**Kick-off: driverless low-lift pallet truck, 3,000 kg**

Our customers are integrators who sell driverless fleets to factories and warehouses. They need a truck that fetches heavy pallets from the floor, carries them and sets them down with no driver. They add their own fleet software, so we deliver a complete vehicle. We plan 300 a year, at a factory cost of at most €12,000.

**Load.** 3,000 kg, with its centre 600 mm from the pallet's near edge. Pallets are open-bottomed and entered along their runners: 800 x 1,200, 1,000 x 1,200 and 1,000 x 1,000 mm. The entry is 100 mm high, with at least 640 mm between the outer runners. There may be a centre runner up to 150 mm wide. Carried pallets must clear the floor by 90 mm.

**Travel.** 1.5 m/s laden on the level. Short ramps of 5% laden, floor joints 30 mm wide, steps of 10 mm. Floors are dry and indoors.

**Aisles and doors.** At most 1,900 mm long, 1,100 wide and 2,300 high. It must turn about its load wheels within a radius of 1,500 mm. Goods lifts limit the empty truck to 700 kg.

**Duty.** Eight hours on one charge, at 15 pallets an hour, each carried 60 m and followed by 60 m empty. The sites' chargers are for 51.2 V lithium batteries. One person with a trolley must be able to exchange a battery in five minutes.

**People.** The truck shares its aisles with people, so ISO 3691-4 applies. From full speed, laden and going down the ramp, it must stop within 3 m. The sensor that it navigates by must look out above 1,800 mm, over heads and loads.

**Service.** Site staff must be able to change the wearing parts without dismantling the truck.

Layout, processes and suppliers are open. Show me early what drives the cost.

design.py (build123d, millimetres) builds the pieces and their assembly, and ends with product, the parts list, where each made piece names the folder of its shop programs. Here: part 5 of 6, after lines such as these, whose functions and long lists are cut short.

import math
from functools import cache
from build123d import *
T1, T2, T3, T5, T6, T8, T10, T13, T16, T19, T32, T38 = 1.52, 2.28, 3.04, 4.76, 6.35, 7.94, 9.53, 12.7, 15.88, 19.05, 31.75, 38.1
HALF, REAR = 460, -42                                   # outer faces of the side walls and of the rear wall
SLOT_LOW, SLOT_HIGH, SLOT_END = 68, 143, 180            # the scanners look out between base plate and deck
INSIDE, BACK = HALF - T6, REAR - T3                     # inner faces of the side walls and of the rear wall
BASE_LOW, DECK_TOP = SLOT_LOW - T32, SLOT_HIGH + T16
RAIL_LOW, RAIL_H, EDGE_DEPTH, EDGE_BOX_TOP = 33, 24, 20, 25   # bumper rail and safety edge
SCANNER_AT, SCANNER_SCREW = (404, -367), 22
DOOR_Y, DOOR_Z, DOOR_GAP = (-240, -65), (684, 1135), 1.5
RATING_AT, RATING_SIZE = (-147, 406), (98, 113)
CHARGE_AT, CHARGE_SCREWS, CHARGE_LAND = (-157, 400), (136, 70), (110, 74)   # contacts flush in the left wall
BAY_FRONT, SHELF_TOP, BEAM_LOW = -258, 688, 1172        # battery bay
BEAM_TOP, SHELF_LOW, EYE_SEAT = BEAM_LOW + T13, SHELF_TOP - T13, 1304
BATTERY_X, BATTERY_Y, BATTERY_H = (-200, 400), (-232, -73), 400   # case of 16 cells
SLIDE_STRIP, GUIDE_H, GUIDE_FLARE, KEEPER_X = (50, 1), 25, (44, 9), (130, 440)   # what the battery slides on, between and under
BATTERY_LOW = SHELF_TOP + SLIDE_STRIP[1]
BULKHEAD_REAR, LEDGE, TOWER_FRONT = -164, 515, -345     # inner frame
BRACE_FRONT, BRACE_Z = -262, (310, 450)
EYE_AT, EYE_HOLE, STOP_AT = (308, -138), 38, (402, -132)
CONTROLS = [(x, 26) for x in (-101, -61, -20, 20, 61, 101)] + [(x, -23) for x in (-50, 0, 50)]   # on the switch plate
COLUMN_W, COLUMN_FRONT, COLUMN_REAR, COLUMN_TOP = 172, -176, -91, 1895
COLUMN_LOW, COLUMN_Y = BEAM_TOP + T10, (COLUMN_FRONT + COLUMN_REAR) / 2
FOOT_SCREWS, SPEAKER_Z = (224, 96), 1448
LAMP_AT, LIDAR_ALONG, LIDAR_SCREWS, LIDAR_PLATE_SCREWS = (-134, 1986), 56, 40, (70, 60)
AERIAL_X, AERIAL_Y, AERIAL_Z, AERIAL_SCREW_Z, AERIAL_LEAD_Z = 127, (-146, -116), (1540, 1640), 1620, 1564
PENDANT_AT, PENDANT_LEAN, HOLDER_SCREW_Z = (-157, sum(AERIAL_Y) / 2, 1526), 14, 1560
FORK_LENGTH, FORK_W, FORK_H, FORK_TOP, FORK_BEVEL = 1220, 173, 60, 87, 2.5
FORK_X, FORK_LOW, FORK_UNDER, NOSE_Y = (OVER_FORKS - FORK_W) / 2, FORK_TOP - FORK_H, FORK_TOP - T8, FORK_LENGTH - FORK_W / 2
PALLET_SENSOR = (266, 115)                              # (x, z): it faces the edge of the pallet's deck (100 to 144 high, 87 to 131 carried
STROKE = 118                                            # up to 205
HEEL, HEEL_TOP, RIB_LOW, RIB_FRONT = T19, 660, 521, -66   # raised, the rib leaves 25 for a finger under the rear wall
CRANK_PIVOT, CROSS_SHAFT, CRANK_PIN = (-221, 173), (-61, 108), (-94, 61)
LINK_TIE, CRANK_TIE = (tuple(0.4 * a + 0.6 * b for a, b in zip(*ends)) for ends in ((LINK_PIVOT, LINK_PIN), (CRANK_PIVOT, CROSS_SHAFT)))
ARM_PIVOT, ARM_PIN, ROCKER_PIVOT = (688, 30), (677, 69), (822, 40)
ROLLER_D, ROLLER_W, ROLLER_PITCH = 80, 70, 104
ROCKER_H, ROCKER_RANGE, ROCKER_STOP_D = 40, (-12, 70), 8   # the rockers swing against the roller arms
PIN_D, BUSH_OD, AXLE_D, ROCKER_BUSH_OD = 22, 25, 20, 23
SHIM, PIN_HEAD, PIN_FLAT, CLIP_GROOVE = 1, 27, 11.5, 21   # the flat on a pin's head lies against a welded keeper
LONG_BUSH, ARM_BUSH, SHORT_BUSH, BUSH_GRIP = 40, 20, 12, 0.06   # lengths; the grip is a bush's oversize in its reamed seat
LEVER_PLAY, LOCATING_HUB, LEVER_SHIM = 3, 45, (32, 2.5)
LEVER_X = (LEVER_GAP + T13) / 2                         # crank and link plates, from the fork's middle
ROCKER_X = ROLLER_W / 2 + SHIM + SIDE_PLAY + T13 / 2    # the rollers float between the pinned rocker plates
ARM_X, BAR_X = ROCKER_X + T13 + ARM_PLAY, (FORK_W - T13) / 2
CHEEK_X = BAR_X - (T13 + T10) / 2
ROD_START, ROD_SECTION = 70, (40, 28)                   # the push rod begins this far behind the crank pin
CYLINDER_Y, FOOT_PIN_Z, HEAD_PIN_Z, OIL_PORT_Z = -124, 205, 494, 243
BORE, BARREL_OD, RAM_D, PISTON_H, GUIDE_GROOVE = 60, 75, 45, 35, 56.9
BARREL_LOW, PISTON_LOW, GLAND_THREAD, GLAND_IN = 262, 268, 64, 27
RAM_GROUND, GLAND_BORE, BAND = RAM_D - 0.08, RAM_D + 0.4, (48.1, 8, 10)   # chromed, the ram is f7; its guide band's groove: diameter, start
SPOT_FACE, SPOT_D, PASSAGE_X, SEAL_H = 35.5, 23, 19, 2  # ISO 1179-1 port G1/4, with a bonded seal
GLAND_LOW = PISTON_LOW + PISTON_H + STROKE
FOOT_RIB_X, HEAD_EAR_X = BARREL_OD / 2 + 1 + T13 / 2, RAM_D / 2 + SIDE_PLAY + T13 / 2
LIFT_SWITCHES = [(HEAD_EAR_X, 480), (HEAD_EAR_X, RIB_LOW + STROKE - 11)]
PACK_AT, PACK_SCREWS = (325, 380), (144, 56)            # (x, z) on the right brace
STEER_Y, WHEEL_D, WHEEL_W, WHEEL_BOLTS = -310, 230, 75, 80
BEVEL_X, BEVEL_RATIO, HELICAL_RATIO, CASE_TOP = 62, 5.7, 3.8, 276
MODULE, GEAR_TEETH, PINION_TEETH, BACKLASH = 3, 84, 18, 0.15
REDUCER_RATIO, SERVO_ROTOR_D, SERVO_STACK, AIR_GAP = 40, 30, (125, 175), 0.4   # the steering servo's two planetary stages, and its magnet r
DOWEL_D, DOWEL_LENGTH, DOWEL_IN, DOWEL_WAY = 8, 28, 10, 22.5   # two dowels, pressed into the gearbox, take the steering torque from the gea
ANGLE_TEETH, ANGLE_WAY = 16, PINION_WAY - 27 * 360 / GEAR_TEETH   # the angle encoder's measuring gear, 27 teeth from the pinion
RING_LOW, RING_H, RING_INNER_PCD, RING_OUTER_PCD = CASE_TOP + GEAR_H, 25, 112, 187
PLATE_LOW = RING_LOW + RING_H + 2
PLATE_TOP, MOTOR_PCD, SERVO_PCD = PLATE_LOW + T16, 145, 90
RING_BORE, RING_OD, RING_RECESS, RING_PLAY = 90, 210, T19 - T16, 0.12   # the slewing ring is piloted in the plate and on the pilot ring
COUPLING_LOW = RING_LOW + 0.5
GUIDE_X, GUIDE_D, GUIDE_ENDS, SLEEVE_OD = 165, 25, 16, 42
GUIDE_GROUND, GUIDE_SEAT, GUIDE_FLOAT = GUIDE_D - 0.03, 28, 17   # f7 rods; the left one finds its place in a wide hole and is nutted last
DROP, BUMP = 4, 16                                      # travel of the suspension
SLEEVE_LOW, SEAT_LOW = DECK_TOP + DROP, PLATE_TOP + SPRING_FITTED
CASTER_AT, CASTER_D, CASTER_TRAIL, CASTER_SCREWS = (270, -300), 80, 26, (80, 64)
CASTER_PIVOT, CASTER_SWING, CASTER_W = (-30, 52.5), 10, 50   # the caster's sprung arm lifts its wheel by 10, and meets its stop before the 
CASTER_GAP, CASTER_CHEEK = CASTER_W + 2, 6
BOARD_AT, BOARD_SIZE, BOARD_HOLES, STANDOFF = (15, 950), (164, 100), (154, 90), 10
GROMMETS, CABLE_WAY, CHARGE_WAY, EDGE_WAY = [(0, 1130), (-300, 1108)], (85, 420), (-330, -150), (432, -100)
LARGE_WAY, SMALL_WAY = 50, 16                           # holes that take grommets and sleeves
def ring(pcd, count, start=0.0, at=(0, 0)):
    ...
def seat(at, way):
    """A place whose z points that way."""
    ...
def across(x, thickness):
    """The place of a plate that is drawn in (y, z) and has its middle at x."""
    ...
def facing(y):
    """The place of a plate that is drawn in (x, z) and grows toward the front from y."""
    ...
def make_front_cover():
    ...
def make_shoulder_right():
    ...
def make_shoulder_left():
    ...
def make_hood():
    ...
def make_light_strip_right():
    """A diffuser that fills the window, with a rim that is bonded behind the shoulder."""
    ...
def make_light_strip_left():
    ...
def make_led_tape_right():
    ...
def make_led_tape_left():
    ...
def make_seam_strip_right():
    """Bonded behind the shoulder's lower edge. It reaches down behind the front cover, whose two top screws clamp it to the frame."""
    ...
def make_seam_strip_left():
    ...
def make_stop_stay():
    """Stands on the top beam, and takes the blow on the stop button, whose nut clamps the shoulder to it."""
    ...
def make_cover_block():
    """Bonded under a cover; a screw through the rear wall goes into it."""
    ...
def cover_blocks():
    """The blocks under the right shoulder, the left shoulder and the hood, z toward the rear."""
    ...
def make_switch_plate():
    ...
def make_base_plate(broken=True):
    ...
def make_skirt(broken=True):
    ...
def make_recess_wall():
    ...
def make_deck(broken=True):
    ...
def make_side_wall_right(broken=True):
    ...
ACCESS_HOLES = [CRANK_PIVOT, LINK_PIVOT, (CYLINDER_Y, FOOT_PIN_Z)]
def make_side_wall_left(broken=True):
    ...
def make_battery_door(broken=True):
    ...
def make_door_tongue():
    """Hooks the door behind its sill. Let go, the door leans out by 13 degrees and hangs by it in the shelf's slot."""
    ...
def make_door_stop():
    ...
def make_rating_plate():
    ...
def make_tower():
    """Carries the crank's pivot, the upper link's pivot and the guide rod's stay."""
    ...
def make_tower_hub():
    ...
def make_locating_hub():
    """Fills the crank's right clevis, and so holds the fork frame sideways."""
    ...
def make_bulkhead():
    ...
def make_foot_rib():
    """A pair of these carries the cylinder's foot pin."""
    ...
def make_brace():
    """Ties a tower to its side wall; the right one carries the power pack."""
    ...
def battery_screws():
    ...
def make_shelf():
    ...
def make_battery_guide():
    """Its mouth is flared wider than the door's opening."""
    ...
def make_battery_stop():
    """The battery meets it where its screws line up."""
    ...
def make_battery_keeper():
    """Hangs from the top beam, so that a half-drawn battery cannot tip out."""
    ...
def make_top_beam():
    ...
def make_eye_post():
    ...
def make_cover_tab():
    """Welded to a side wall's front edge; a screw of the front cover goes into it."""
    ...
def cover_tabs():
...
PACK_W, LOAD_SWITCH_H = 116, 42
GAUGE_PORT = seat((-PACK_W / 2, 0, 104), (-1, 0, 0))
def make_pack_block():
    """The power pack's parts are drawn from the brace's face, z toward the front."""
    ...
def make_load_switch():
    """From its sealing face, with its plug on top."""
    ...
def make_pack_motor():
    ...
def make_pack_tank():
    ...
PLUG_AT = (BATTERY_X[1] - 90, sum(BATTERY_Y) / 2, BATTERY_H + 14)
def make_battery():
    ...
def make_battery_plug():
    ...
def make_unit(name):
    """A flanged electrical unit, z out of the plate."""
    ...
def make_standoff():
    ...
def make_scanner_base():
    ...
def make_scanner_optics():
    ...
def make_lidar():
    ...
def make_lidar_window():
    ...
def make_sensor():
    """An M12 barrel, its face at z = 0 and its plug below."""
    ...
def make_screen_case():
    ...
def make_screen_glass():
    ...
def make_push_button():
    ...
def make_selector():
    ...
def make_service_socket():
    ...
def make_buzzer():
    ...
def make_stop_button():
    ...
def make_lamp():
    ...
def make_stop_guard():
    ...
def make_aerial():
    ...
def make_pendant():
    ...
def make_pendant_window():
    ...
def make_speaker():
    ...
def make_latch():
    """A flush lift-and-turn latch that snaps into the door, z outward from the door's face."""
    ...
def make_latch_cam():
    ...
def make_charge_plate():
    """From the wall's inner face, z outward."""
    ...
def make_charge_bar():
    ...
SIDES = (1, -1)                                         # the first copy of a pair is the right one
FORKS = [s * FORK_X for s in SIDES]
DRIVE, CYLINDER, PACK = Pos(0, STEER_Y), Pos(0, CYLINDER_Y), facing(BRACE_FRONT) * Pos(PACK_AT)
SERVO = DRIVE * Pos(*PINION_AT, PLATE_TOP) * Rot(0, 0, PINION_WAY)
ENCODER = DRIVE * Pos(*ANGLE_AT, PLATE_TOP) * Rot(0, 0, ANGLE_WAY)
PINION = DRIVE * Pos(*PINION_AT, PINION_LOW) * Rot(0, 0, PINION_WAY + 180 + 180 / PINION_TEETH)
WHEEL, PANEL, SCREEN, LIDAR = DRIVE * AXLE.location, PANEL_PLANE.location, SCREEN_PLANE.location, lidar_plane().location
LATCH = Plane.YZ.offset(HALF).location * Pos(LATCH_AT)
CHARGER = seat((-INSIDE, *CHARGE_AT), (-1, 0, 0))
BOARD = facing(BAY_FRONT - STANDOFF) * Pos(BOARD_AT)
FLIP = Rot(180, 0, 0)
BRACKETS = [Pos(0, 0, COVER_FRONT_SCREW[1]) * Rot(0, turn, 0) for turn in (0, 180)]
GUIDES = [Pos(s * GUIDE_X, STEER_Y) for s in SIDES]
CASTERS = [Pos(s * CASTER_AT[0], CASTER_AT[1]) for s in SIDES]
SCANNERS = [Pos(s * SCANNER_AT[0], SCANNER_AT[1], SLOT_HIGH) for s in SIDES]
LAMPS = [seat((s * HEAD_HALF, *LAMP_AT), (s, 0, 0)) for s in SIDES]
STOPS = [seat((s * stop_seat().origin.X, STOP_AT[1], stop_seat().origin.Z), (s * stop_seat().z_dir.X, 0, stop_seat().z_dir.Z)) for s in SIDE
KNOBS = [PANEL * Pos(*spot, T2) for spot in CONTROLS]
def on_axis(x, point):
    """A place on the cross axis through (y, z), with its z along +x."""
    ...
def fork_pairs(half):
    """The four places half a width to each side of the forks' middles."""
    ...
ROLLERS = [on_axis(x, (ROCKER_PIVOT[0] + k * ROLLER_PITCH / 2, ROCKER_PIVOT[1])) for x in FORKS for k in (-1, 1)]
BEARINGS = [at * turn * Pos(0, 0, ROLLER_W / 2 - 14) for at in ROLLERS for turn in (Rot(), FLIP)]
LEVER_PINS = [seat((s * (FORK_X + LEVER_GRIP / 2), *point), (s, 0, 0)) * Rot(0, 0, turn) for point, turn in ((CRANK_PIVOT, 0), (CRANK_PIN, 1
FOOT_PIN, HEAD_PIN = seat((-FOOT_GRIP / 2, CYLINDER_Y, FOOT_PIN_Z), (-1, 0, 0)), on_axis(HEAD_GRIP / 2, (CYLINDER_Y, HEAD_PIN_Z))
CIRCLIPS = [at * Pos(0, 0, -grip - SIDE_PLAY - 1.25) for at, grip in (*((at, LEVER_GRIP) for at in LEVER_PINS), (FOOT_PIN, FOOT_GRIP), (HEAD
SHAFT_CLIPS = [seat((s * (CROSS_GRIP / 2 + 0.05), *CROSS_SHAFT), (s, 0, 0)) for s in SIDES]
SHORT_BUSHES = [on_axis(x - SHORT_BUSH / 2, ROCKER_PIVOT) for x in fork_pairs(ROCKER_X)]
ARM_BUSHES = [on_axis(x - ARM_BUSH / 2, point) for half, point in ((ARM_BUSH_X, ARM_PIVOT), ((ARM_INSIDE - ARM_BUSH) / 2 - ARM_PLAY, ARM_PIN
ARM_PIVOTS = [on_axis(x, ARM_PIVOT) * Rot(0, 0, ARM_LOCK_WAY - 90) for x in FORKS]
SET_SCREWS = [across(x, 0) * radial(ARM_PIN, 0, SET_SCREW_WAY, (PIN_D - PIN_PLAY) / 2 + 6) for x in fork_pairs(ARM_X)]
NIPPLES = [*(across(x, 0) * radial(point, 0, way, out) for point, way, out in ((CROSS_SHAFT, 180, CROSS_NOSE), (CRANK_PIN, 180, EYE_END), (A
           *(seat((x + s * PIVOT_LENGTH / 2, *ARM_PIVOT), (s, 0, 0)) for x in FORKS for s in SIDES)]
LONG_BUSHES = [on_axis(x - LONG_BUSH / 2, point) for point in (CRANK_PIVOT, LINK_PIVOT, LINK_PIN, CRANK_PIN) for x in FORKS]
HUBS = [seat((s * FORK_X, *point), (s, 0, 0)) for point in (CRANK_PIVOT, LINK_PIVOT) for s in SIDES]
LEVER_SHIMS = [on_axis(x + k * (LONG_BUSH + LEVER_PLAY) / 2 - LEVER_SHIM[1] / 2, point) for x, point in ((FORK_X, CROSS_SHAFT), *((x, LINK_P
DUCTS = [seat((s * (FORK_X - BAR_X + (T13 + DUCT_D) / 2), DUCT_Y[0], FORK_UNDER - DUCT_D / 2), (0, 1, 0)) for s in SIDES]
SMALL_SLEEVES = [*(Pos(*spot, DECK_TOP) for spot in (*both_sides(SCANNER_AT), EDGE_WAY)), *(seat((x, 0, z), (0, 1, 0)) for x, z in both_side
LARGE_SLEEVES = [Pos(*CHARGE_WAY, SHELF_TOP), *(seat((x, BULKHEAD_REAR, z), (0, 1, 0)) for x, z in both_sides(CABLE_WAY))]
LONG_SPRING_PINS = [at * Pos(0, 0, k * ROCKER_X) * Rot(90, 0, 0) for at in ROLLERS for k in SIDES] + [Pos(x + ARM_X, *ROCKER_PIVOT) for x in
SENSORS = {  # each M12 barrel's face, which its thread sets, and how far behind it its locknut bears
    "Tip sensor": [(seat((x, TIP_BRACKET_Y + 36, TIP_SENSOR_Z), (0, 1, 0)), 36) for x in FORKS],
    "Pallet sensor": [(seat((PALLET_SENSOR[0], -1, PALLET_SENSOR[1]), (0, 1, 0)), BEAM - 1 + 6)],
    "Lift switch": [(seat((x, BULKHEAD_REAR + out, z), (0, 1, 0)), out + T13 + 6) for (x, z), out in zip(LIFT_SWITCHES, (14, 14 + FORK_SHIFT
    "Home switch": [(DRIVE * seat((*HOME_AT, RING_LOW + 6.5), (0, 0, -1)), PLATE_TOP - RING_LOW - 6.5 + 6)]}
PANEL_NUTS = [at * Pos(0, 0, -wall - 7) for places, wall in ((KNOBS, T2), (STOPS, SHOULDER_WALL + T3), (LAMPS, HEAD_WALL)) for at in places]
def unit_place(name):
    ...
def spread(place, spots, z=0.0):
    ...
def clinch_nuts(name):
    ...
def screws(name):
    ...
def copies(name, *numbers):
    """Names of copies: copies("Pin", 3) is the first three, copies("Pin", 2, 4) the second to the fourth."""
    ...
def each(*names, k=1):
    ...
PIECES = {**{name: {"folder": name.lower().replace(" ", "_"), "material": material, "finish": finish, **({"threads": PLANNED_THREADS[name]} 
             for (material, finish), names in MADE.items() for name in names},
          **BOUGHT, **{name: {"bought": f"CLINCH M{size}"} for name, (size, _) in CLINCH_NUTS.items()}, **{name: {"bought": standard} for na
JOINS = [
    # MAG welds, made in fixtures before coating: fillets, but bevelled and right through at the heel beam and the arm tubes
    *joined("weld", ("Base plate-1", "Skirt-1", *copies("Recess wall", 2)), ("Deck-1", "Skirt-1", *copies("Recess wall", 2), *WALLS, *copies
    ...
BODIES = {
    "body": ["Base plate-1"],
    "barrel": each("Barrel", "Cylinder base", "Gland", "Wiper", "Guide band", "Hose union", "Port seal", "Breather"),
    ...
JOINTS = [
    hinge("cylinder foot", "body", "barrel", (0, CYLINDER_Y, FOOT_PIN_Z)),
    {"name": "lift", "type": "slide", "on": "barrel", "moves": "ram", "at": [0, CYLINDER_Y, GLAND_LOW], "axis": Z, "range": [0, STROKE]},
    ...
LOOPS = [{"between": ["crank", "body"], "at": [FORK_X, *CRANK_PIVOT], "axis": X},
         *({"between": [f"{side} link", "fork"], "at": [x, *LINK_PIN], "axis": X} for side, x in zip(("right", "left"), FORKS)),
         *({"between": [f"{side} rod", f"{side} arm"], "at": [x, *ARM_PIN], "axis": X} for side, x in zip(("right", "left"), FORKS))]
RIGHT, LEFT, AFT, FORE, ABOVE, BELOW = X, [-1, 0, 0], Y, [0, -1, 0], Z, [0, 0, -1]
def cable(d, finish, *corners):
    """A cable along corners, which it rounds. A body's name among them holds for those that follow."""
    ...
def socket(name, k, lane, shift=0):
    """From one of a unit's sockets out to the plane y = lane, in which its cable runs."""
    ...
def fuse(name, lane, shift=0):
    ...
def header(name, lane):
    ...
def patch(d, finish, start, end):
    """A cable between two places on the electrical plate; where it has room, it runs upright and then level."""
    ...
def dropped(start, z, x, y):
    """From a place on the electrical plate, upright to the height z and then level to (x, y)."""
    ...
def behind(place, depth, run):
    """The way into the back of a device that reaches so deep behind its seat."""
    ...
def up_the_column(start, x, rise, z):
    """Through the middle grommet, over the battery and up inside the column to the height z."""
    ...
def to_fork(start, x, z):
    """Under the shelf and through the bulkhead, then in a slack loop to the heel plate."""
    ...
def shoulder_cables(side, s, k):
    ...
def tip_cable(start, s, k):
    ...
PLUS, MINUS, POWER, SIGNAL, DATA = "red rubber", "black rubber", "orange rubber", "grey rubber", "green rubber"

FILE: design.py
PLUG_X, PLUG_Y, PLUG_Z = PLUG_AT[0] + 50, PLUG_AT[1], BATTERY_LOW + PLUG_AT[2]
SERVO_X, SERVO_Y, SERVO_TOP = PINION_AT[0], STEER_Y + PINION_AT[1], PLATE_TOP + 230
PUMP_X, PUMP_Y, BRAKE_Z = PACK_AT[0], BRACE_FRONT - 62, PLATE_TOP + MOTOR_LENGTH + 24
ENCODER_TOP = PLATE_TOP + MOTOR_LENGTH + BRAKE_LENGTH + 24
CABLES = [
    # 51.2 V
    *(cable(9, finish, (PLUG_AT[0] - 190, PLUG_Y + k, BATTERY_LOW + BATTERY_H), (PLUG_AT[0] - 190, PLUG_Y + k, PLUG_Z + 24), (PLUG_AT[0] - 130, PLUG_Y + k, PLUG_Z + 24), (PLUG_AT[0] - 95, PLUG_Y + k, PLUG_Z),
            (PLUG_AT[0] - 70, PLUG_Y + k, PLUG_Z)) for finish, k in ((PLUS, -14), (MINUS, 14))),
    patch(9, PLUS, [(PLUG_X, PLUG_Y - 14, PLUG_Z), (392, PLUG_Y - 14, PLUG_Z), (392, -335, PLUG_Z)], fuse("battery", -335)),
    cable(9, MINUS, (PLUG_X, PLUG_Y + 14, PLUG_Z), (414, PLUG_Y + 14, PLUG_Z), (414, -315, PLUG_Z), (414, -315, 1000), (330, -353, 1000), *dropped(socket("Terminal rail", 6, -353), 1000, 0, -353)[-2::-1]),
    patch(9, PLUS, fuse("main", -365, -5), socket("Main contactor", 1, -365)),
    patch(9, PLUS, socket("Traction drive", 5, -385), socket("Main contactor", 0, -385, 5)),
    patch(9, MINUS, socket("Traction drive", 4, -396), socket("Terminal rail", 0, -396, -5)),
    patch(9, PLUS, fuse("switched", -365), socket("Main contactor", 0, -365, -5)),
    cable(9, PLUS, *fuse("pump", -398), (PUMP_X - 84, -398, 670), (PUMP_X - 80, PUMP_Y, 630), (PUMP_X - 80, PUMP_Y, PACK_AT[1] + 190)),
    cable(9, MINUS, *dropped(socket("Terminal rail", 5, -410), 790, PUMP_X, -410), (PUMP_X, -410, 710), (PUMP_X, PUMP_Y, 660), (PUMP_X, PUMP_Y, PACK_AT[1] + 230)),
    patch(5, PLUS, fuse("steering", -350), socket("Steering drive", 2, -350, 7)),
    patch(5, MINUS, socket("Steering drive", 0, -378, 6), socket("Terminal rail", 2, -378, -5)),
    patch(5, PLUS, fuse("converter", -338), socket("Converter", 2, -338)),
    patch(5, MINUS, socket("Converter", 2, -372, 6), socket("Terminal rail", 6, -372, 7)),
    *(cable(9, finish, (10 - INSIDE, CHARGE_AT[0], CHARGE_AT[1] + 2 * k), (CHARGE_WAY[0] - k, CHARGE_AT[0], CHARGE_AT[1] + 2 * k), (CHARGE_WAY[0] - k, CHARGE_AT[0], 1108), (-300 - k, -225, 1108), (-300 - k, end[-1].Y, 1108), *end[::-1])
      for finish, k, end in ((PLUS, 8, socket("Charge contactor", 0, -385)), (MINUS, -8, socket("Terminal rail", 0, -372, 5)))),
    cable(9, PLUS, *dropped(socket("Charge contactor", 1, -408), 870, 269, -408), *fuse("main", -408, 5)[::-1]),
    # 24 V and data on the electrical plate
    patch(7, POWER, socket("Converter", 1, -348), socket("Terminal rail", 4, -348, -5)),
    patch(5, POWER, header("supply", -328), socket("Terminal rail", 3, -328)),
    patch(5, POWER, socket("Controller", 5, -358, 5), socket("Terminal rail", 1, -358)),
    patch(5, POWER, socket("Ethernet switch", 0, -340, 6), socket("Terminal rail", 4, -340, 5)),
    patch(5, DATA, socket("Ethernet switch", 1, -320, 6), socket("WLAN client", 0, -320)),
    cable(5, DATA, *dropped(socket("Controller", 6, -340, -5), 868, 137, -340), *socket("Ethernet switch", 0, -340)[::-1]),
    patch(5, DATA, socket("Controller", 0, -348), socket("Traction drive", 2, -348, 5)),
    cable(5, DATA, (PLUG_X, PLUG_Y, PLUG_Z + 8), (403, PLUG_Y, PLUG_Z + 10), (403, -325, PLUG_Z + 10), (403, -325, 975), (320, -378, 975), *dropped(socket("Controller", 6, -378, 5), 975, 0, -378)[-2::-1]),
    patch(7, DATA, socket("Traction drive", 3, -362), socket("Steering drive", 0, -362)),
    patch(4, SIGNAL, socket("Controller", 2, -345, 7), socket("Charge contactor", 1, -345, -8)),
    patch(5, SIGNAL, socket("Controller", 5, -366, -5), header("controller", -366)),
    patch(4, SIGNAL, header("drives", -345), socket("Traction drive", 3, -345, 7)),
    patch(4, SIGNAL, header("drives", -334), socket("Steering drive", 1, -334, 7)),
    patch(4, SIGNAL, header("precharge", -322), socket("Precharger", 0, -322, 5)),
    patch(4, PLUS, fuse("precharge", -346), socket("Precharger", 1, -346)),
    patch(4, PLUS, fuse("return", -374), socket("Precharger", 0, -374, -5)),
    patch(5, POWER, socket("Traction drive", 2, -370, -6), socket("Terminal rail", 1, -370, 6)),
    patch(5, POWER, socket("Steering drive", 0, -330, -7), socket("Terminal rail", 2, -330, 6)),
    patch(5, POWER, socket("Terminal rail", 5, -340, 6), socket("Safety controller", 0, -340, 4)),
    patch(5, SIGNAL, header("safety", -358), socket("Safety controller", 0, -358)),
    patch(4, SIGNAL, socket("Controller", 6, -386, 8), socket("Safety controller", 0, -386, 7)),
    patch(4, DATA, socket("Steering drive", 1, -398, -7), socket("Safety controller", 1, -398)),
    cable(4, SIGNAL, *dropped(header("contactor", -352), 852, 200, -352), *socket("Main contactor", 1, -352, 7)[::-1]),
    # Drive unit
    cable(14, POWER, *socket("Traction drive", 0, -388), (-282, -388, 620), "suspension", (0, -388, 590), (0, -388, PLATE_TOP + 148)),
    cable(6, DATA, *dropped(socket("Traction drive", 1, -352), 650, -160, -340), "suspension", (0, STEER_Y, 630), (0, STEER_Y, ENCODER_TOP)),
    cable(5, DATA, *dropped(socket("Safety controller", 1, -392, 6), 660, 18, -392), "suspension", (18, STEER_Y, 635), (18, STEER_Y, ENCODER_TOP)),
    cable(5, SIGNAL, *dropped(header("brake", -372), 680, -95, -372), "suspension", (-95, STEER_Y, BRAKE_Z), (-BRAKE_D / 2, STEER_Y, BRAKE_Z)),
    cable(5, SIGNAL, *dropped(socket("Safety controller", 2, -404, 2), 692, -86, -404), "suspension", (-86, STEER_Y, BRAKE_Z + BRAKE_STAGE), (-BRAKE_D / 2, STEER_Y, BRAKE_Z + BRAKE_STAGE)),
    cable(6, DATA, *dropped(socket("Safety controller", 1, -418), 676, ANGLE_AT[0] - 50, -418), "suspension", (ANGLE_AT[0], STEER_Y + ANGLE_AT[1], 520), (ANGLE_AT[0], STEER_Y + ANGLE_AT[1], PLATE_TOP + ANGLE_H)),
    cable(8, POWER, *dropped(socket("Steering drive", 2, -400), 670, 60, -400), "suspension", (SERVO_X + 10, SERVO_Y, 640), (SERVO_X + 10, SERVO_Y, SERVO_TOP)),
    cable(6, DATA, *dropped(socket("Steering drive", 1, -412, 5), 650, 40, -412), "suspension", (SERVO_X - 10, SERVO_Y, 620), (SERVO_X - 10, SERVO_Y, SERVO_TOP)),
    cable(4, SIGNAL, *dropped(socket("Steering drive", 1, -380, -5), 640, -110, -420), "suspension", (-110, -420, 460), *behind(SENSORS["Home switch"][0][0], 60, 50)),
    # Hydraulics
    cable(4, SIGNAL, *dropped(header("pump", -358), 700, PUMP_X - 75, -358), (PUMP_X - 75, PUMP_Y - 14, 620), (PUMP_X - 75, PUMP_Y - 14, PACK_AT[1] + 190)),
    cable(4, SIGNAL, *dropped(header("valve", -390), 684, PUMP_X - 25, -400), (PUMP_X - 25, -400, PACK_AT[1] + 18)),
    cable(4, SIGNAL, *dropped(socket("Safety controller", 2, -386, -2), 712, 200, -386), *behind(PACK * GAUGE_PORT * FLIP, LOAD_SWITCH_H, 25)),
    cable(12, MINUS, (PUMP_X, BRACE_FRONT + 26, PACK_AT[1]), (PUMP_X, -135, PACK_AT[1]), (135, -135, PACK_AT[1]), "barrel", (135, CYLINDER_Y, OIL_PORT_Z), (SPOT_FACE + SEAL_H + 40, CYLINDER_Y, OIL_PORT_Z)),
    cable(4, SIGNAL, *dropped(socket("Controller", 1, -336, -5), 620, HEAD_EAR_X, -336), (HEAD_EAR_X, -229, 620), *behind(SENSORS["Lift switch"][0][0], 60, 18)),
    cable(4, SIGNAL, *dropped(socket("Controller", 1, -342, 5), LIFT_SWITCHES[1][1], HEAD_EAR_X, -342), behind(SENSORS["Lift switch"][1][0], 60, 0)[1]),
    # Forks
    tip_cable(socket("Controller", 2, -356, -5), 1, 0), tip_cable(socket("Controller", 2, -362, 5), -1, 1),
    cable(4, SIGNAL, *to_fork(socket("Controller", 3, -368, -5), CABLE_WAY[0] + 8, 620), (CABLE_WAY[0] + 8, -26, 300), (170, -102, 260), (PALLET_SENSOR[0], -102, 260), *behind(SENSORS["Pallet sensor"][0][0], 60, 41)),
    # Scanners and the stop circuit
    *(cable(d, finish, *dropped(start, z, s * SCANNER_AT[0] + aside, SCANNER_AT[1]), (s * SCANNER_AT[0] + aside, SCANNER_AT[1], SLOT_HIGH)) for k, s in ((1, 1), (0, -1))
      for d, finish, start, z, aside in ((5, DATA, socket("Ethernet switch", k, -383, -6), 695, -2.2), (4, SIGNAL, socket("Safety controller", 1 + k, -376, -6), 703, 2.5))),
    cable(4, SIGNAL, *dropped(socket("Safety controller", 2, -341, 6), 690, 425, -336), (425, -300, 480), (*EDGE_WAY, 480), (*EDGE_WAY, 95), (HALF + 5, REAR - 10, 95), (HALF + 5, REAR - 10, RAIL_LOW + RAIL_H / 2 + EDGE_BOX_TOP)),
    *shoulder_cables("right", 1, 0), *shoulder_cables("left", -1, 1),
    # Console
    cable(5, SIGNAL, *header("console stop", -365), *behind(KNOBS[7], 40, 40)),
    *(cable(4, SIGNAL, *dropped(socket("Controller", 4, -333), 1030, CONTROLS[k][0], -333), (CONTROLS[k][0], -333, 1085), *behind(KNOBS[k], 42, 25)) for k in (0, 2, 3, 5, 6)),
    *(cable(4, SIGNAL, *dropped(socket("Safety controller", 0, -345, -7), 1040, CONTROLS[k][0], -345), (CONTROLS[k][0], -340, 1085), *behind(KNOBS[k], 42, 25)) for k in (4, 8)),
    cable(4, SIGNAL, *dropped(socket("Converter", 0, -355), 1035, CONTROLS[1][0], -355), (CONTROLS[1][0], -333, 1085), *behind(KNOBS[1], 42, 25)),
    cable(6, DATA, *dropped(socket("Controller", 3, -345, 5), 1005, -122, -322), (-122, -322, 1160), (-122, -280, 1200), *behind(SCREEN * Pos(-50, 0), 28, 40)),
    # Column
    cable(6, DATA, *up_the_column(socket("Ethernet switch", 1, -330), 0, 12, 1940), *behind(LIDAR, -T3, 45)),
    *(cable(4, SIGNAL, *up_the_column(header("lamps", -326), s * 7, 0, LAMP_AT[1] - 40), *behind(LAMPS[k], 42, 25)) for k, s in enumerate(SIDES)),
    cable(4, SIGNAL, *up_the_column(socket("Controller", 4, -338, 7), -14, 0, SPEAKER_Z - 90), (-14, COLUMN_Y + 16, SPEAKER_Z - 70), (-14, COLUMN_Y + 16, SPEAKER_Z - 42)),
    cable(3, MINUS, *up_the_column(socket("Controller", 5, -331, 8), -10, -9, PENDANT_WAY.position.Z), *((x, *tuple(PENDANT_WAY.position)[1:]) for x in (-50, -105)), Vector(PENDANT_AT) + Vector(17, 10, 10)),
    *(cable(3, MINUS, *up_the_column(socket("WLAN client", 1, -324, 4 * s), 10 + 2 * s, -9, AERIAL_LEAD_Z), *((x, sum(AERIAL_Y) / 2 + 2 * s, AERIAL_LEAD_Z) for x in (60, 100)), (AERIAL_X - 4, y - 2 * s, AERIAL_LEAD_Z))
      for s, y in zip((-1, 1), AERIAL_Y))]


def lift_to(height, seconds):
    crank, horn = Vector(CROSS_SHAFT) - Vector(CRANK_PIVOT), Vector(ARM_PIN) - Vector(ARM_PIVOT)
    swing = math.degrees(math.asin((crank.Y + height) / crank.length) - math.asin(crank.Y / crank.length))
    span = Vector(CROSS_SHAFT) + (Vector(CRANK_PIN) - Vector(CROSS_SHAFT)).rotate(Axis.Z, swing) - Vector(ARM_PIVOT)
    rod = (Vector(ARM_PIN) - Vector(CRANK_PIN)).length
    arm = math.degrees(math.atan2(horn.Y, horn.X) - math.atan2(span.Y, span.X) + math.acos((span.length ** 2 + horn.length ** 2 - rod ** 2) / (2 * span.length * horn.length)))
    return {"move": {"lift": height, "right rocker": round(arm, 1), "left rocker": round(arm, 1)}, "seconds": seconds, "steady": True}


if __name__ == "__main__":
    assembly = Compound(children=[
        # Body frame
        Pos(0, 0, BASE_LOW) * make_base_plate(),  # Base plate-1
        Pos(0, 0, SLOT_LOW) * make_skirt(),  # Skirt-1
        *[Pos(0, 0, (SLOT_LOW + SLOT_HIGH) / 2) * Rot(0, turn, 0) * make_recess_wall() for turn in (0, 180)],  # Recess wall
        Pos(0, 0, SLOT_HIGH) * make_deck(),  # Deck-1
        across(HALF - T6 / 2, T6) * make_side_wall_right(),  # Side wall right-1
        across(T6 / 2 - HALF, T6) * make_side_wall_left(),  # Side wall left-1
        *[across(x, T19) * make_tower() for x in FORKS],  # Tower
        HUBS[0] * make_locating_hub(),  # Locating hub-1
        *[at * make_tower_hub() for at in HUBS[1:]],  # Tower hub
        *[seat((-HALF, *spot), (-1, 0, 0)) * make_access_plug() for spot in ACCESS_HOLES],  # Access plug
        facing(BULKHEAD_REAR) * make_bulkhead(),  # Bulkhead-1
        *[across(s * FOOT_RIB_X, T13) * make_foot_rib() for s in SIDES],  # Foot rib
        *[Pos(0, BRACE_FRONT + T10 / 2) * Rot(0, 0, turn) * facing(T10 / 2) * make_brace() for turn in (0, 180)],  # Brace
        Pos(0, 0, SHELF_LOW) * make_shelf(),  # Shelf-1
        *[Pos(0, y, SHELF_TOP + GUIDE_H / 2) * turn * make_battery_guide() for y, turn in ((BATTERY_Y[0] - 1, FLIP), (BATTERY_Y[1] + 1, Rot()))],  # Battery guide
        Pos(0, 0, SHELF_TOP) * across(BATTERY_X[0] - T6 / 2, T6) * make_battery_stop(),  # Battery stop-1
        facing(BATTERY_Y[1] - 8) * make_battery_keeper(),  # Battery keeper-1
        *[Pos(*spot, SHELF_TOP) * make_slide_strip() for spot in battery_screws()],  # Slide strip
        Pos(0, 0, BEAM_LOW) * make_top_beam(),  # Top beam-1
        *[Pos(s * EYE_AT[0], EYE_AT[1], BEAM_TOP) * make_eye_post() for s in SIDES],  # Eye post
        *[Pos(s * EYE_AT[0], EYE_AT[1], EYE_SEAT) * make_lifting_eye() for s in SIDES],  # Lifting eye
        *[at * make_cover_tab() for at in cover_tabs()],  # Cover tab
        *[across(INSIDE - T3 / 2, T3) * Pos(y, DOOR_Z[1] - 16) * make_door_stop() for y in (DOOR_Y[0] - 2, DOOR_Y[1] + 2)],  # Door stop
        across(HALF - T6 / 2, T6) * make_battery_door(),  # Battery door-1
        across(INSIDE - T3 / 2, T3) * Pos(sum(DOOR_Y) / 2, DOOR_Z[0]) * make_door_tongue(),  # Door tongue-1
        LATCH * make_latch(),  # Latch-1
        LATCH * Pos(0, 28) * make_latch_cam(),  # Latch cam-1
        across(HALF + T1 / 2, T1) * Pos(RATING_AT) * make_rating_plate(),  # Rating plate-1
        facing(REAR) * make_rear_wall(),  # Rear wall-1
        Pos(0, 0, RAIL_LOW) * make_bumper_rail(),  # Bumper rail-1
        Pos(0, 0, RAIL_LOW) * make_safety_edge(),  # Safety edge-1
        *[at * make_scanner_base() for at in SCANNERS],  # Scanner base
        *[at * make_scanner_optics() for at in SCANNERS],  # Scanner optics
        # Covers and console
        Pos() * make_front_cover(),  # Front cover-1
        Pos() * make_shoulder_right(),  # Shoulder right-1
        Pos() * make_shoulder_left(),  # Shoulder left-1
        Pos() * make_hood(),  # Hood-1
        Pos() * make_light_strip_right(),  # Light strip right-1
        Pos() * make_light_strip_left(),  # Light strip left-1
        Pos() * make_led_tape_right(),  # LED tape right-1
        Pos() * make_led_tape_left(),  # LED tape left-1
        Pos() * make_seam_strip_right(),  # Seam strip right-1
        Pos() * make_seam_strip_left(),  # Seam strip left-1
        *[Pos(0, STOP_AT[1]) * Rot(0, 0, turn) * make_stop_stay() for turn in (0, 180)],  # Stop stay
        *[at * make_cover_block() for at in cover_blocks()],  # Cover block
        SCREEN * make_screen_case(),  # Screen case-1
        SCREEN * make_screen_glass(),  # Screen glass-1
        PANEL * make_switch_plate(),  # Switch plate-1
        KNOBS[0] * make_buzzer(),  # Buzzer-1
        *[KNOBS[k] * make_selector() for k in (1, 4)],  # Selector
        *[KNOBS[k] * make_service_socket() for k in (2, 3)],  # Service socket
        *[KNOBS[k] * make_push_button() for k in (5, 6)],  # Push button
        KNOBS[8] * make_push_button(),  # Start button-1
        KNOBS[7] * make_ring(22.3, 56, 2),  # Stop legend-1
        *[at * Pos(0, 0, 2) * make_stop_button() for at in (*STOPS, KNOBS[7])],  # Stop button
        *[at * make_stop_guard() for at in STOPS],  # Stop guard
        *[at * make_ring(22, 28, 7) for at in PANEL_NUTS],  # Panel nut
        # Column and head
        Pos(0, COLUMN_Y, BEAM_TOP) * make_column_foot(),  # Column foot-1
        Pos() * make_column(),  # Column-1
        facing(COLUMN_REAR) * make_column_back(),  # Column back-1
        Pos() * make_head_support(),  # Head support-1
        Pos() * make_support_face(),  # Support face-1
        Pos() * make_head_tray(),  # Head tray-1
        Pos() * make_head_top(),  # Head top-1
        Pos() * make_head_side_right(),  # Head side right-1
        Pos() * make_head_side_left(),  # Head side left-1
        Pos() * make_head_chin(),  # Head chin-1
        LIDAR * make_lidar_plate(),  # Lidar plate-1
        LIDAR * Pos(0, 0, T3) * make_lidar(),  # Lidar-1
        LIDAR * Pos(0, 0, T3) * make_lidar_window(),  # Lidar window-1
        *[at * make_lamp() for at in LAMPS],  # Lamp
        facing(COLUMN_REAR - T3) * Pos(0, SPEAKER_Z) * make_speaker(),  # Speaker-1
        Pos() * make_aerial_bracket(),  # Aerial bracket-1
        *[Pos(AERIAL_X, y, AERIAL_Z[0] + T3) * make_aerial() for y in AERIAL_Y],  # Aerial
        *[Pos(AERIAL_X, y, AERIAL_Z[0] - 3) * make_nut(6, 10, 3) for y in AERIAL_Y],  # Aerial nut
        *[at * make_grommet(SMALL_WAY) for at in (AERIAL_WAY, PENDANT_WAY)],  # Column grommet
        Pos() * make_pendant_holder(),  # Pendant holder-1
        facing(PENDANT_AT[1] + T3 / 2) * make_holder_gusset(),  # Holder gusset-1
        Pos(PENDANT_AT) * make_pendant(),  # Pendant-1
        Pos(PENDANT_AT) * make_pendant_window(),  # Pendant window-1
        # Electrics
        facing(BAY_FRONT) * make_electrical_plate(),  # Electrical plate-1
        Pos() * make_console_stay_right(),  # Console stay right-1
        Pos() * make_console_stay_left(),  # Console stay left-1
        *[at * make_cover_bracket() for at in BRACKETS],  # Cover bracket

        *[at * make_grommet(LARGE_WAY) for at in (*spread(facing(BAY_FRONT), GROMMETS), Pos(0, COLUMN_Y, COLUMN_TOP))],  # Grommet
        *[at * make_sleeve(SMALL_WAY, T16) for at in SMALL_SLEEVES],  # Small sleeve
        *[at * make_sleeve(LARGE_WAY, T13) for at in LARGE_SLEEVES],  # Large sleeve
        *[at * make_standoff() for at in spread(facing(BAY_FRONT), board_holes(BOARD_AT))],  # Standoff
        BOARD * make_stop_board(),  # Stop board-1
        unit_place("Traction drive") * make_unit("Traction drive"),  # Traction drive-1
        unit_place("Steering drive") * make_unit("Steering drive"),  # Steering drive-1
        unit_place("Converter") * make_unit("Converter"),  # Converter-1
        unit_place("Main contactor") * make_unit("Main contactor"),  # Main contactor-1
        unit_place("Fuse box") * make_unit("Fuse box"),  # Fuse box-1
        unit_place("Charge contactor") * make_unit("Charge contactor"),  # Charge contactor-1
        unit_place("Controller") * make_unit("Controller"),  # Controller-1
        unit_place("Ethernet switch") * make_unit("Ethernet switch"),  # Ethernet switch-1
        unit_place("WLAN client") * make_unit("WLAN client"),  # WLAN client-1
        unit_place("Terminal rail") * make_unit("Terminal rail"),  # Terminal rail-1
        unit_place("Safety controller") * make_unit("Safety controller"),  # Safety controller-1
        unit_place("Precharger") * make_unit("Precharger"),  # Precharger-1
        Pos(0, 0, BATTERY_LOW) * make_battery(),  # Battery-1
        Pos(0, 0, BATTERY_LOW) * Pos(PLUG_AT) * make_battery_plug(),  # Battery plug-1
        CHARGER * make_charge_plate(),  # Charge plate-1
        CHARGER * Pos(0, 18, T6 - 8) * make_charge_bar(),  # Charge plus bar-1
        CHARGER * Pos(0, -18, T6 - 8) * make_charge_bar(),  # Charge minus bar-1
        *[at * make_sensor() for at, _ in SENSORS["Tip sensor"]],  # Tip sensor
        *[at * make_sensor() for at, _ in SENSORS["Pallet sensor"]],  # Pallet sensor
        *[at * make_sensor() for at, _ in SENSORS["Lift switch"]],  # Lift switch
        *[at * make_sensor() for at, _ in SENSORS["Home switch"]],  # Home switch
        *[at * Pos(0, 0, -behind) * make_nut(12, 18, 6) for row in SENSORS.values() for at, behind in row],  # Sensor nut
        # Suspension, steering and traction
        *[at * make_guide_rod() for at in GUIDES],  # Guide rod
        *[at * Pos(0, 0, SLOT_HIGH) * FLIP * make_nut(16, 24, 14.8, 4.8) for at in GUIDES],  # Guide nut
        *[at * Pos(0, 0, SLEEVE_LOW) * make_guide_sleeve() for at in GUIDES],  # Guide sleeve
        *[at * Pos(0, 0, SLEEVE_LOW + z) * make_ring(GUIDE_D + 0.03, GUIDE_SEAT + BUSH_GRIP, 20) for at in GUIDES for z in (BUSH_SEAT - 20, SLEEVE_LENGTH - BUSH_SEAT)],  # Guide bush
        *[at * Pos(0, 0, PLATE_TOP) * make_drive_spring() for at in GUIDES],  # Drive spring
        *[at * Pos(0, 0, SEAT_LOW) * make_spring_seat() for at in GUIDES],  # Spring seat
        *[at * Pos(0, 0, SEAT_LOW + T8) * make_nut(20, 30, 18, 6) for at in GUIDES],  # Preload nut
        *[at * Pos(0, 0, LEDGE) * Rot(0, 0, turn) * make_rod_stay() for at, turn in zip(GUIDES, (0, 180))],  # Rod stay
        DRIVE * Pos(0, 0, PLATE_LOW - RING_RECESS) * make_drive_plate(),  # Drive plate-1
        DRIVE * Pos(0, 0, CASE_TOP) * make_pilot_ring(),  # Pilot ring-1
        DRIVE * Pos(0, 0, RING_LOW) * make_slewing_outer(),  # Slewing outer ring-1
        DRIVE * Pos(0, 0, RING_LOW) * make_slewing_inner(),  # Slewing inner ring-1
        DRIVE * Pos(0, 0, CASE_TOP) * Rot(0, 0, GEAR_TURN) * make_steering_gear(),  # Steering gear-1
        *[at * make_dowel() for at in spread(DRIVE, ring(RING_INNER_PCD, 2, DOWEL_WAY), CASE_TOP - DOWEL_IN)],  # Gear dowel
        ENCODER * make_angle_encoder(),  # Angle encoder-1
        ENCODER * Rot(0, 0, 180 / ANGLE_TEETH) * make_angle_gear(),  # Angle gear-1
        SERVO * make_steering_servo(),  # Steering servo-1
        SERVO * make_steering_rotor(),  # Steering rotor-1
        PINION * Pos(0, 0, PLATE_TOP - PINION_LOW) * make_steering_output(),  # Steering output-1
        PINION * make_steering_pinion(),  # Steering pinion-1
        PINION * Pos(9.6, 0, 1.5) * make_key(),  # Pinion key-1
        PINION * Pos(0, 0, -3) * make_ring(6.6, 28, 3),  # Pinion washer-1
        DRIVE * make_gearbox_housing(),  # Gearbox housing-1
        DRIVE * make_gearbox_input(),  # Gearbox input-1
        DRIVE * Pos(0, 0, COUPLING_LOW) * make_motor_coupling(),  # Motor coupling-1
        DRIVE * Pos(BEVEL_X, 0) * make_gearbox_bevel_shaft(),  # Gearbox bevel shaft-1
        WHEEL * make_gearbox_output(),  # Gearbox output-1
        WHEEL * make_drive_wheel_hub(),  # Drive wheel hub-1
        WHEEL * make_tread(184, WHEEL_D, WHEEL_W, 8),  # Drive tyre-1
        DRIVE * Pos(0, 0, PLATE_TOP) * make_traction_stator(),  # Traction stator-1
        DRIVE * Pos(0, 0, PLATE_TOP) * make_traction_rotor(),  # Traction rotor-1
        DRIVE * Pos(0, 0, PLATE_TOP + MOTOR_LENGTH) * make_traction_brake(),  # Traction brake-1
        DRIVE * Pos(0, 0, PLATE_TOP + MOTOR_LENGTH + BRAKE_LENGTH) * make_traction_encoder(),  # Traction encoder-1
        *[at * make_caster_plate() for at in CASTERS],  # Caster plate
        *[at * make_caster_fork() for at in CASTERS],  # Caster fork
        *[at * make_caster_arm() for at in CASTERS],  # Caster arm
        *[at * on_axis(0.1 - CASTER_GAP / 2, (CASTER_TRAIL, CASTER_D / 2)) * make_ring(15.05, 60, CASTER_GAP - 0.2) for at in CASTERS],  # Caster hub
        *[at * on_axis(0, (CASTER_TRAIL, CASTER_D / 2)) * make_tread(60, CASTER_D, CASTER_W, 5) for at in CASTERS],  # Caster tyre
        # Hydraulics
        CYLINDER * make_cylinder_base(),  # Cylinder base-1
        CYLINDER * make_barrel(),  # Barrel-1
        CYLINDER * make_gland(),  # Gland-1
        CYLINDER * make_ram(),  # Ram-1
        CYLINDER * Pos(0, 0, PISTON_LOW + 5) * make_ring(50, BORE + 1.8, 9),  # Piston seal-1
        CYLINDER * Pos(0, 0, PISTON_LOW + 20) * make_guide_ring(),  # Guide ring-1
        CYLINDER * Pos(0, 0, GLAND_LOW + GLAND_IN + 8) * make_ring(RAM_D - 1, 53.2, 7),  # Wiper-1
        CYLINDER * Pos(0, 0, GLAND_LOW + BAND[1]) * make_guide_band(),  # Guide band-1
        on_axis(SPOT_FACE, (CYLINDER_Y, OIL_PORT_Z)) * make_ring(13.7, 20.6, SEAL_H),  # Port seal-1
        on_axis(SPOT_FACE + SEAL_H, (CYLINDER_Y, OIL_PORT_Z)) * make_hose_union(),  # Hose union-1
        CYLINDER * BREATHER * make_breather(),  # Breather-1
        FOOT_PIN * make_foot_pin(),  # Foot pin-1
        HEAD_PIN * make_head_pin(),  # Head pin-1
        PACK * make_pack_block(),  # Pack block-1
        PACK * make_pack_motor(),  # Pack motor-1
        PACK * make_pack_tank(),  # Pack tank-1
        PACK * GAUGE_PORT * make_load_switch(),  # Load switch-1
        # Fork frame and linkage
        facing(0) * make_heel_plate(),  # Heel plate-1
        facing(0) * make_heel_beam(),  # Heel beam-1
        *[Pos(x, 0, FORK_UNDER) * make_fork_top() for x in FORKS],  # Fork top
        *[across(x, T13) * make_fork_bar() for x in fork_pairs(BAR_X)],  # Fork bar
        *[across(x, T10) * make_fork_cheek() for x in fork_pairs(CHEEK_X)],  # Fork cheek
        *[Pos(x, NOSE_Y, FORK_LOW) * make_fork_nose() for x in FORKS],  # Fork nose
        *[Pos(x, 0) * make_tip_bracket() for x in FORKS],  # Tip bracket
        *[at * make_cable_duct() for at in DUCTS],  # Cable duct
        *[across(x, T38) * make_spine() for x in FORKS],  # Spine
        Pos(0, 0, RIB_LOW) * make_heel_rib(),  # Heel rib-1
        *[across(s * HEAD_EAR_X, T13) * make_ram_ear() for s in SIDES],  # Ram ear
        on_axis(0, CROSS_SHAFT) * make_cross_shaft(),  # Cross shaft-1
        on_axis(0, CROSS_SHAFT) * make_crank_tube(),  # Crank tube-1
        *[at * make_circlip() for at in SHAFT_CLIPS],  # Shaft clip
        *[on_axis(x - LONG_BUSH / 2, CROSS_SHAFT) * make_long_bush() for x in FORKS],  # Crank bush
        *[across(x, T13) * make_crank_plate() for x in fork_pairs(LEVER_X)],  # Crank plate
        *[across(x, T13) * make_link() for x in fork_pairs(LEVER_X)],  # Link
        *[on_axis(x, point) * make_link_tie() for point in (LINK_TIE, CRANK_TIE) for x in FORKS],  # Link tie
        *[at * make_ring(PIN_D + 0.1, *LEVER_SHIM) for at in LEVER_SHIMS],  # Lever shim
        *[at * make_lever_pin() for at in LEVER_PINS],  # Lever pin
        *[at * make_pin_keeper() for at in (*LEVER_PINS, FOOT_PIN, HEAD_PIN)],  # Pin keeper
        *[at * make_circlip() for at in CIRCLIPS],  # Circlip
        *[at * make_long_bush() for at in LONG_BUSHES],  # Long bush
        *[at * make_ring(PIN_D + 0.02, BUSH_OD + BUSH_GRIP, ARM_BUSH) for at in ARM_BUSHES],  # Arm bush
        *[at * make_ring(AXLE_D + 0.02, ROCKER_BUSH_OD + BUSH_GRIP, SHORT_BUSH) for at in SHORT_BUSHES],  # Short bush
        *[at * make_grease_nipple() for at in NIPPLES],  # Grease nipple
        *[seat((x, *CRANK_PIN), (0, 1, 0)) * make_rod_eye() for x in FORKS],  # Rod eye
        *[facing(CRANK_PIN[0] + ROD_START) * Pos(x, CRANK_PIN[1]) * make_nut(20, 30, 10) for x in FORKS],  # Rod locknut
        *[facing(CRANK_PIN[0] + ROD_START) * Pos(x, CRANK_PIN[1]) * Rot(0, 0, 90) * make_push_rod() for x in FORKS],  # Push rod
        *[Pos(x, NECK_END, CRANK_PIN[1] + ROD_SECTION[1] / 2 - T13) * make_rod_neck() for x in FORKS],  # Rod neck
        *[on_axis(x, ARM_PIN) * make_rod_head() for x in FORKS],  # Rod head
        *[on_axis(x, ARM_PIN) * make_rod_pin() for x in FORKS],  # Rod pin
        *[at * make_set_screw() for at in SET_SCREWS],  # Set screw
        *[across(x, T13) * make_arm_plate() for x in fork_pairs(ARM_X)],  # Arm plate
        *[at * make_arm_tube() for at in ARM_PIVOTS],  # Arm tube
        *[at * make_arm_pivot() for at in ARM_PIVOTS],  # Arm pivot
        *[at * Rot(90, 0, 0) * make_spring_pin(32) for at in ARM_PIVOTS],  # Short spring pin
        *[on_axis(x, ROCKER_PIVOT) * make_rocker_pin() for x in FORKS],  # Rocker pin
        *[across(x, T13) * Pos(ROCKER_PIVOT) * make_rocker_plate() for x in fork_pairs(ROCKER_X)],  # Rocker plate
        *[on_axis(x, ROCKER_STOP) * make_spring_pin(24, ROCKER_STOP_D) for x in fork_pairs(ARM_X + T13 / 2 - 12)],  # Rocker stop
        *[at * make_roller_axle() for at in ROLLERS],  # Roller axle
        *[at * make_spring_pin(36) for at in LONG_SPRING_PINS],  # Long spring pin
        *[at * make_roller_hub() for at in ROLLERS],  # Roller hub
        *[at * make_tread(58, ROLLER_D, ROLLER_W, 3) for at in ROLLERS],  # Roller tyre
        *[at * make_ring(AXLE_D, 28.6, 14) for at in BEARINGS],  # Bearing inner ring
        *[at * make_ring(28.7, 47, 14) for at in BEARINGS],  # Bearing outer ring
        *[at * Pos(0, 0, 14) * make_ring(20.1, 28, SHIM) for at in BEARINGS],  # Shim
        # Self-clinching nuts and screws
        *[at * nut for at, nut in clinch_nuts("Plate nut")],  # Plate nut
        *[at * nut for at, nut in clinch_nuts("Bracket nut")],  # Bracket nut
        *[at * nut for at, nut in clinch_nuts("Stay nut")],  # Stay nut
        *[at * nut for at, nut in clinch_nuts("Column nut")],  # Column nut
        *[at * nut for at, nut in clinch_nuts("Tray nut")],  # Tray nut
        *[at * nut for at, nut in clinch_nuts("Roof nut")],  # Roof nut
        *[at * screw for at, screw in screws("Rail screw")],  # Rail screw
        *[at * screw for at, screw in screws("Caster screw")],  # Caster screw
        *[at * screw for at, screw in screws("Scanner screw")],  # Scanner screw
        *[at * screw for at, screw in screws("Stay screw")],  # Stay screw
        *[at * screw for at, screw in screws("Inner ring screw")],  # Inner ring screw
        *[at * screw for at, screw in screws("Outer ring screw")],  # Outer ring screw
        *[at * screw for at, screw in screws("Motor screw")],  # Motor screw
        *[at * screw for at, screw in screws("Servo screw")],  # Servo screw
        *[at * screw for at, screw in screws("Encoder screw")],  # Encoder screw
        *[at * screw for at, screw in screws("Pinion screw")],  # Pinion screw
        *[at * screw for at, screw in screws("Wheel screw")],  # Wheel screw
        *[at * screw for at, screw in screws("Home screw")],  # Home screw
        *[at * screw for at, screw in screws("Tip screw")],  # Tip screw
        *[at * screw for at, screw in screws("Pack screw")],  # Pack screw
        *[at * screw for at, screw in screws("Battery screw")],  # Battery screw
        *[at * screw for at, screw in screws("Charger screw")],  # Charger screw
        *[at * screw for at, screw in screws("Latch screw")],  # Latch screw
        *[at * screw for at, screw in screws("Plate screw")],  # Plate screw
        *[at * screw for at, screw in screws("Unit screw")],  # Unit screw
        *[at * screw for at, screw in screws("Bracket screw")],  # Bracket screw
        *[at * screw for at, screw in screws("Board screw")],  # Board screw
        *[at * screw for at, screw in screws("Foot screw")],  # Foot screw
        *[at * screw for at, screw in screws("Speaker screw")],  # Speaker screw
        *[at * screw for at, screw in screws("Aerial screw")],  # Aerial screw
        *[at * screw for at, screw in screws("Holder screw")],  # Holder screw
        *[at * screw for at, screw in screws("Head screw")],  # Head screw
        *[at * screw for at, screw in screws("Chin screw")],  # Chin screw
        *[at * screw for at, screw in screws("Lidar plate screw")],  # Lidar plate screw
        *[at * screw for at, screw in screws("Lidar screw")],  # Lidar screw
        *[at * screw for at, screw in screws("Screen screw")],  # Screen screw
        *[at * screw for at, screw in screws("Panel screw")],  # Panel screw
        *[at * screw for at, screw in screws("Cover screw")],  # Cover screw
        *[at * screw for at, screw in screws("Rear screw")],  # Rear screw
        *[at * screw for at, screw in screws("Block screw")],  # Block screw
    ])

    product = {
        "name": "Driverless low-lift pallet truck, 3,000 kg",
        "yearly": 300,
        "pieces": PIECES,
        "bodies": BODIES,
        "joins": JOINS,
        "joints": JOINTS,
        "loops": LOOPS,
        "stops": [{"joint": "lift", "at": 0, "between": ["Ram-1", "Cylinder base-1"]}, {"joint": "lift", "at": STROKE, "between": ["Ram-1", "Gland-1"]},
                  {"joint": "suspension", "at": -DROP, "between": ["Guide sleeve-1", "Deck-1"]}, {"joint": "suspension", "at": BUMP, "between": ["Guide sleeve-1", "Spring seat-1"]},
                  *({"joint": f"{side} rocker", "at": end, "between": each("Rocker plate", "Rocker stop", k=k)} for side, k in (("right", 1), ("left", 3)) for end in ROCKER_RANGE),
                  *({"joint": f"{side} caster arm", "at": end, "between": each("Caster arm", "Caster fork", k=k)} for side, k in (("right", 1), ("left", 2)) for end in (0, CASTER_SWING))],
        "couples": [{"follows": "pinion", "drive": "steer", "ratio": -GEAR_TEETH / PINION_TEETH, "between": ["Steering pinion-1", "Steering gear-1"]},
                    {"follows": "steering rotor", "drive": "pinion", "ratio": REDUCER_RATIO, "between": ["Steering rotor-1", "Steering output-1"], "unit": True},
                    {"follows": "angle gear", "drive": "steer", "ratio": -GEAR_TEETH / ANGLE_TEETH, "between": ["Angle gear-1", "Steering gear-1"]},
                    {"follows": "bevel shaft", "drive": "traction", "ratio": BEVEL_RATIO, "between": ["Gearbox bevel shaft-1", "Gearbox output-1"], "unit": True},
                    {"follows": "rotor", "drive": "bevel shaft", "ratio": -HELICAL_RATIO, "between": ["Gearbox input-1", "Gearbox bevel shaft-1"], "unit": True}],
        "springs": [{"copy": f"Drive spring-{k}", "from": ["suspension", [s * GUIDE_X, STEER_Y, PLATE_TOP]], "to": ["body", [s * GUIDE_X, STEER_Y, SEAT_LOW]]} for k, s in enumerate(SIDES, 1)],
        "drives": [
            # 14 MPa on the 60 mm bore, relief at 16 MPa; 3.4 l/min up, and the regulator holds 3.5 l/min down at any load.
            # The upper lift switch stops the pump before the piston meets the gland, so that the load switch reads the load alone.
            {"joint": "lift", "by": ["Barrel-1", "Ram-1"], "rated": 39500, "peak": 45000, "speed": 20},
            # 1.27 N m at 3,000 rpm through 40:1 and 84:18, 90% efficient
            {"joint": "steer", "by": ["Steering servo-1", "Steering rotor-1"], "rated": 213, "peak": 430, "speed": 96},
            # 8 N m at 3,040 rpm through 21.7:1, 96% efficient: 1.69 m/s. Laden it needs 81 N m on the level and 285 on 5%, with 0.48 of grip.
            # The brake's first stage gives 270 N m: it slows the empty truck at 0.42 g, under the 0.47 g that lifts its rollers. The second adds 135 N m, and is held
            # off only while the load switch finds under 50 bar (about 1,200 kg). The drive is held to 260 N m while the truck is empty, and never brakes together with the brake.
            # In a safety stop the brake acts alone, within 0.15 s. Laden it gives 1.17 m/s2 on the level and 0.68 down 5%, with 0.5 of grip; up to 1,800 kg its first stage gives as much.
            # The protective fields hold everywhere for that worst case, and 0.3 m beyond: 0.7 m at 0.6 m/s, 1.25 m at 1 m/s and 2.8 m at 1.69 m/s.
            # The safety controller holds it to 0.6 m/s when steered over 30 degrees, and to 0.3 m/s forks first.
            {"joint": "traction", "by": ["Traction stator-1", "Traction rotor-1"], "rated": 166, "peak": 415, "speed": 842, "brake": True, "with": "steer"}],
        "tools": [{"on": "Fork top-1", "at": [0, 600, FORK_TOP], "payload_kg": 3000}],
        "rolls": {"along": FORE, "driven_by": "traction",
                  "wheels": [["traction", "Drive tyre-1"], ["right caster wheel", "Caster tyre-1"], ["left caster wheel", "Caster tyre-2"], ["right near roller", "Roller tyre-1"],
                             ["right far roller", "Roller tyre-2"], ["left near roller", "Roller tyre-3"], ["left far roller", "Roller tyre-4"]]},
        # Top and bars of a blade are welded along their length and bear as one section, with 140 MPa at the rated load
        "carries": [{"on": copies("Fork top", 2), "newtons": 3000 * 9.81}],
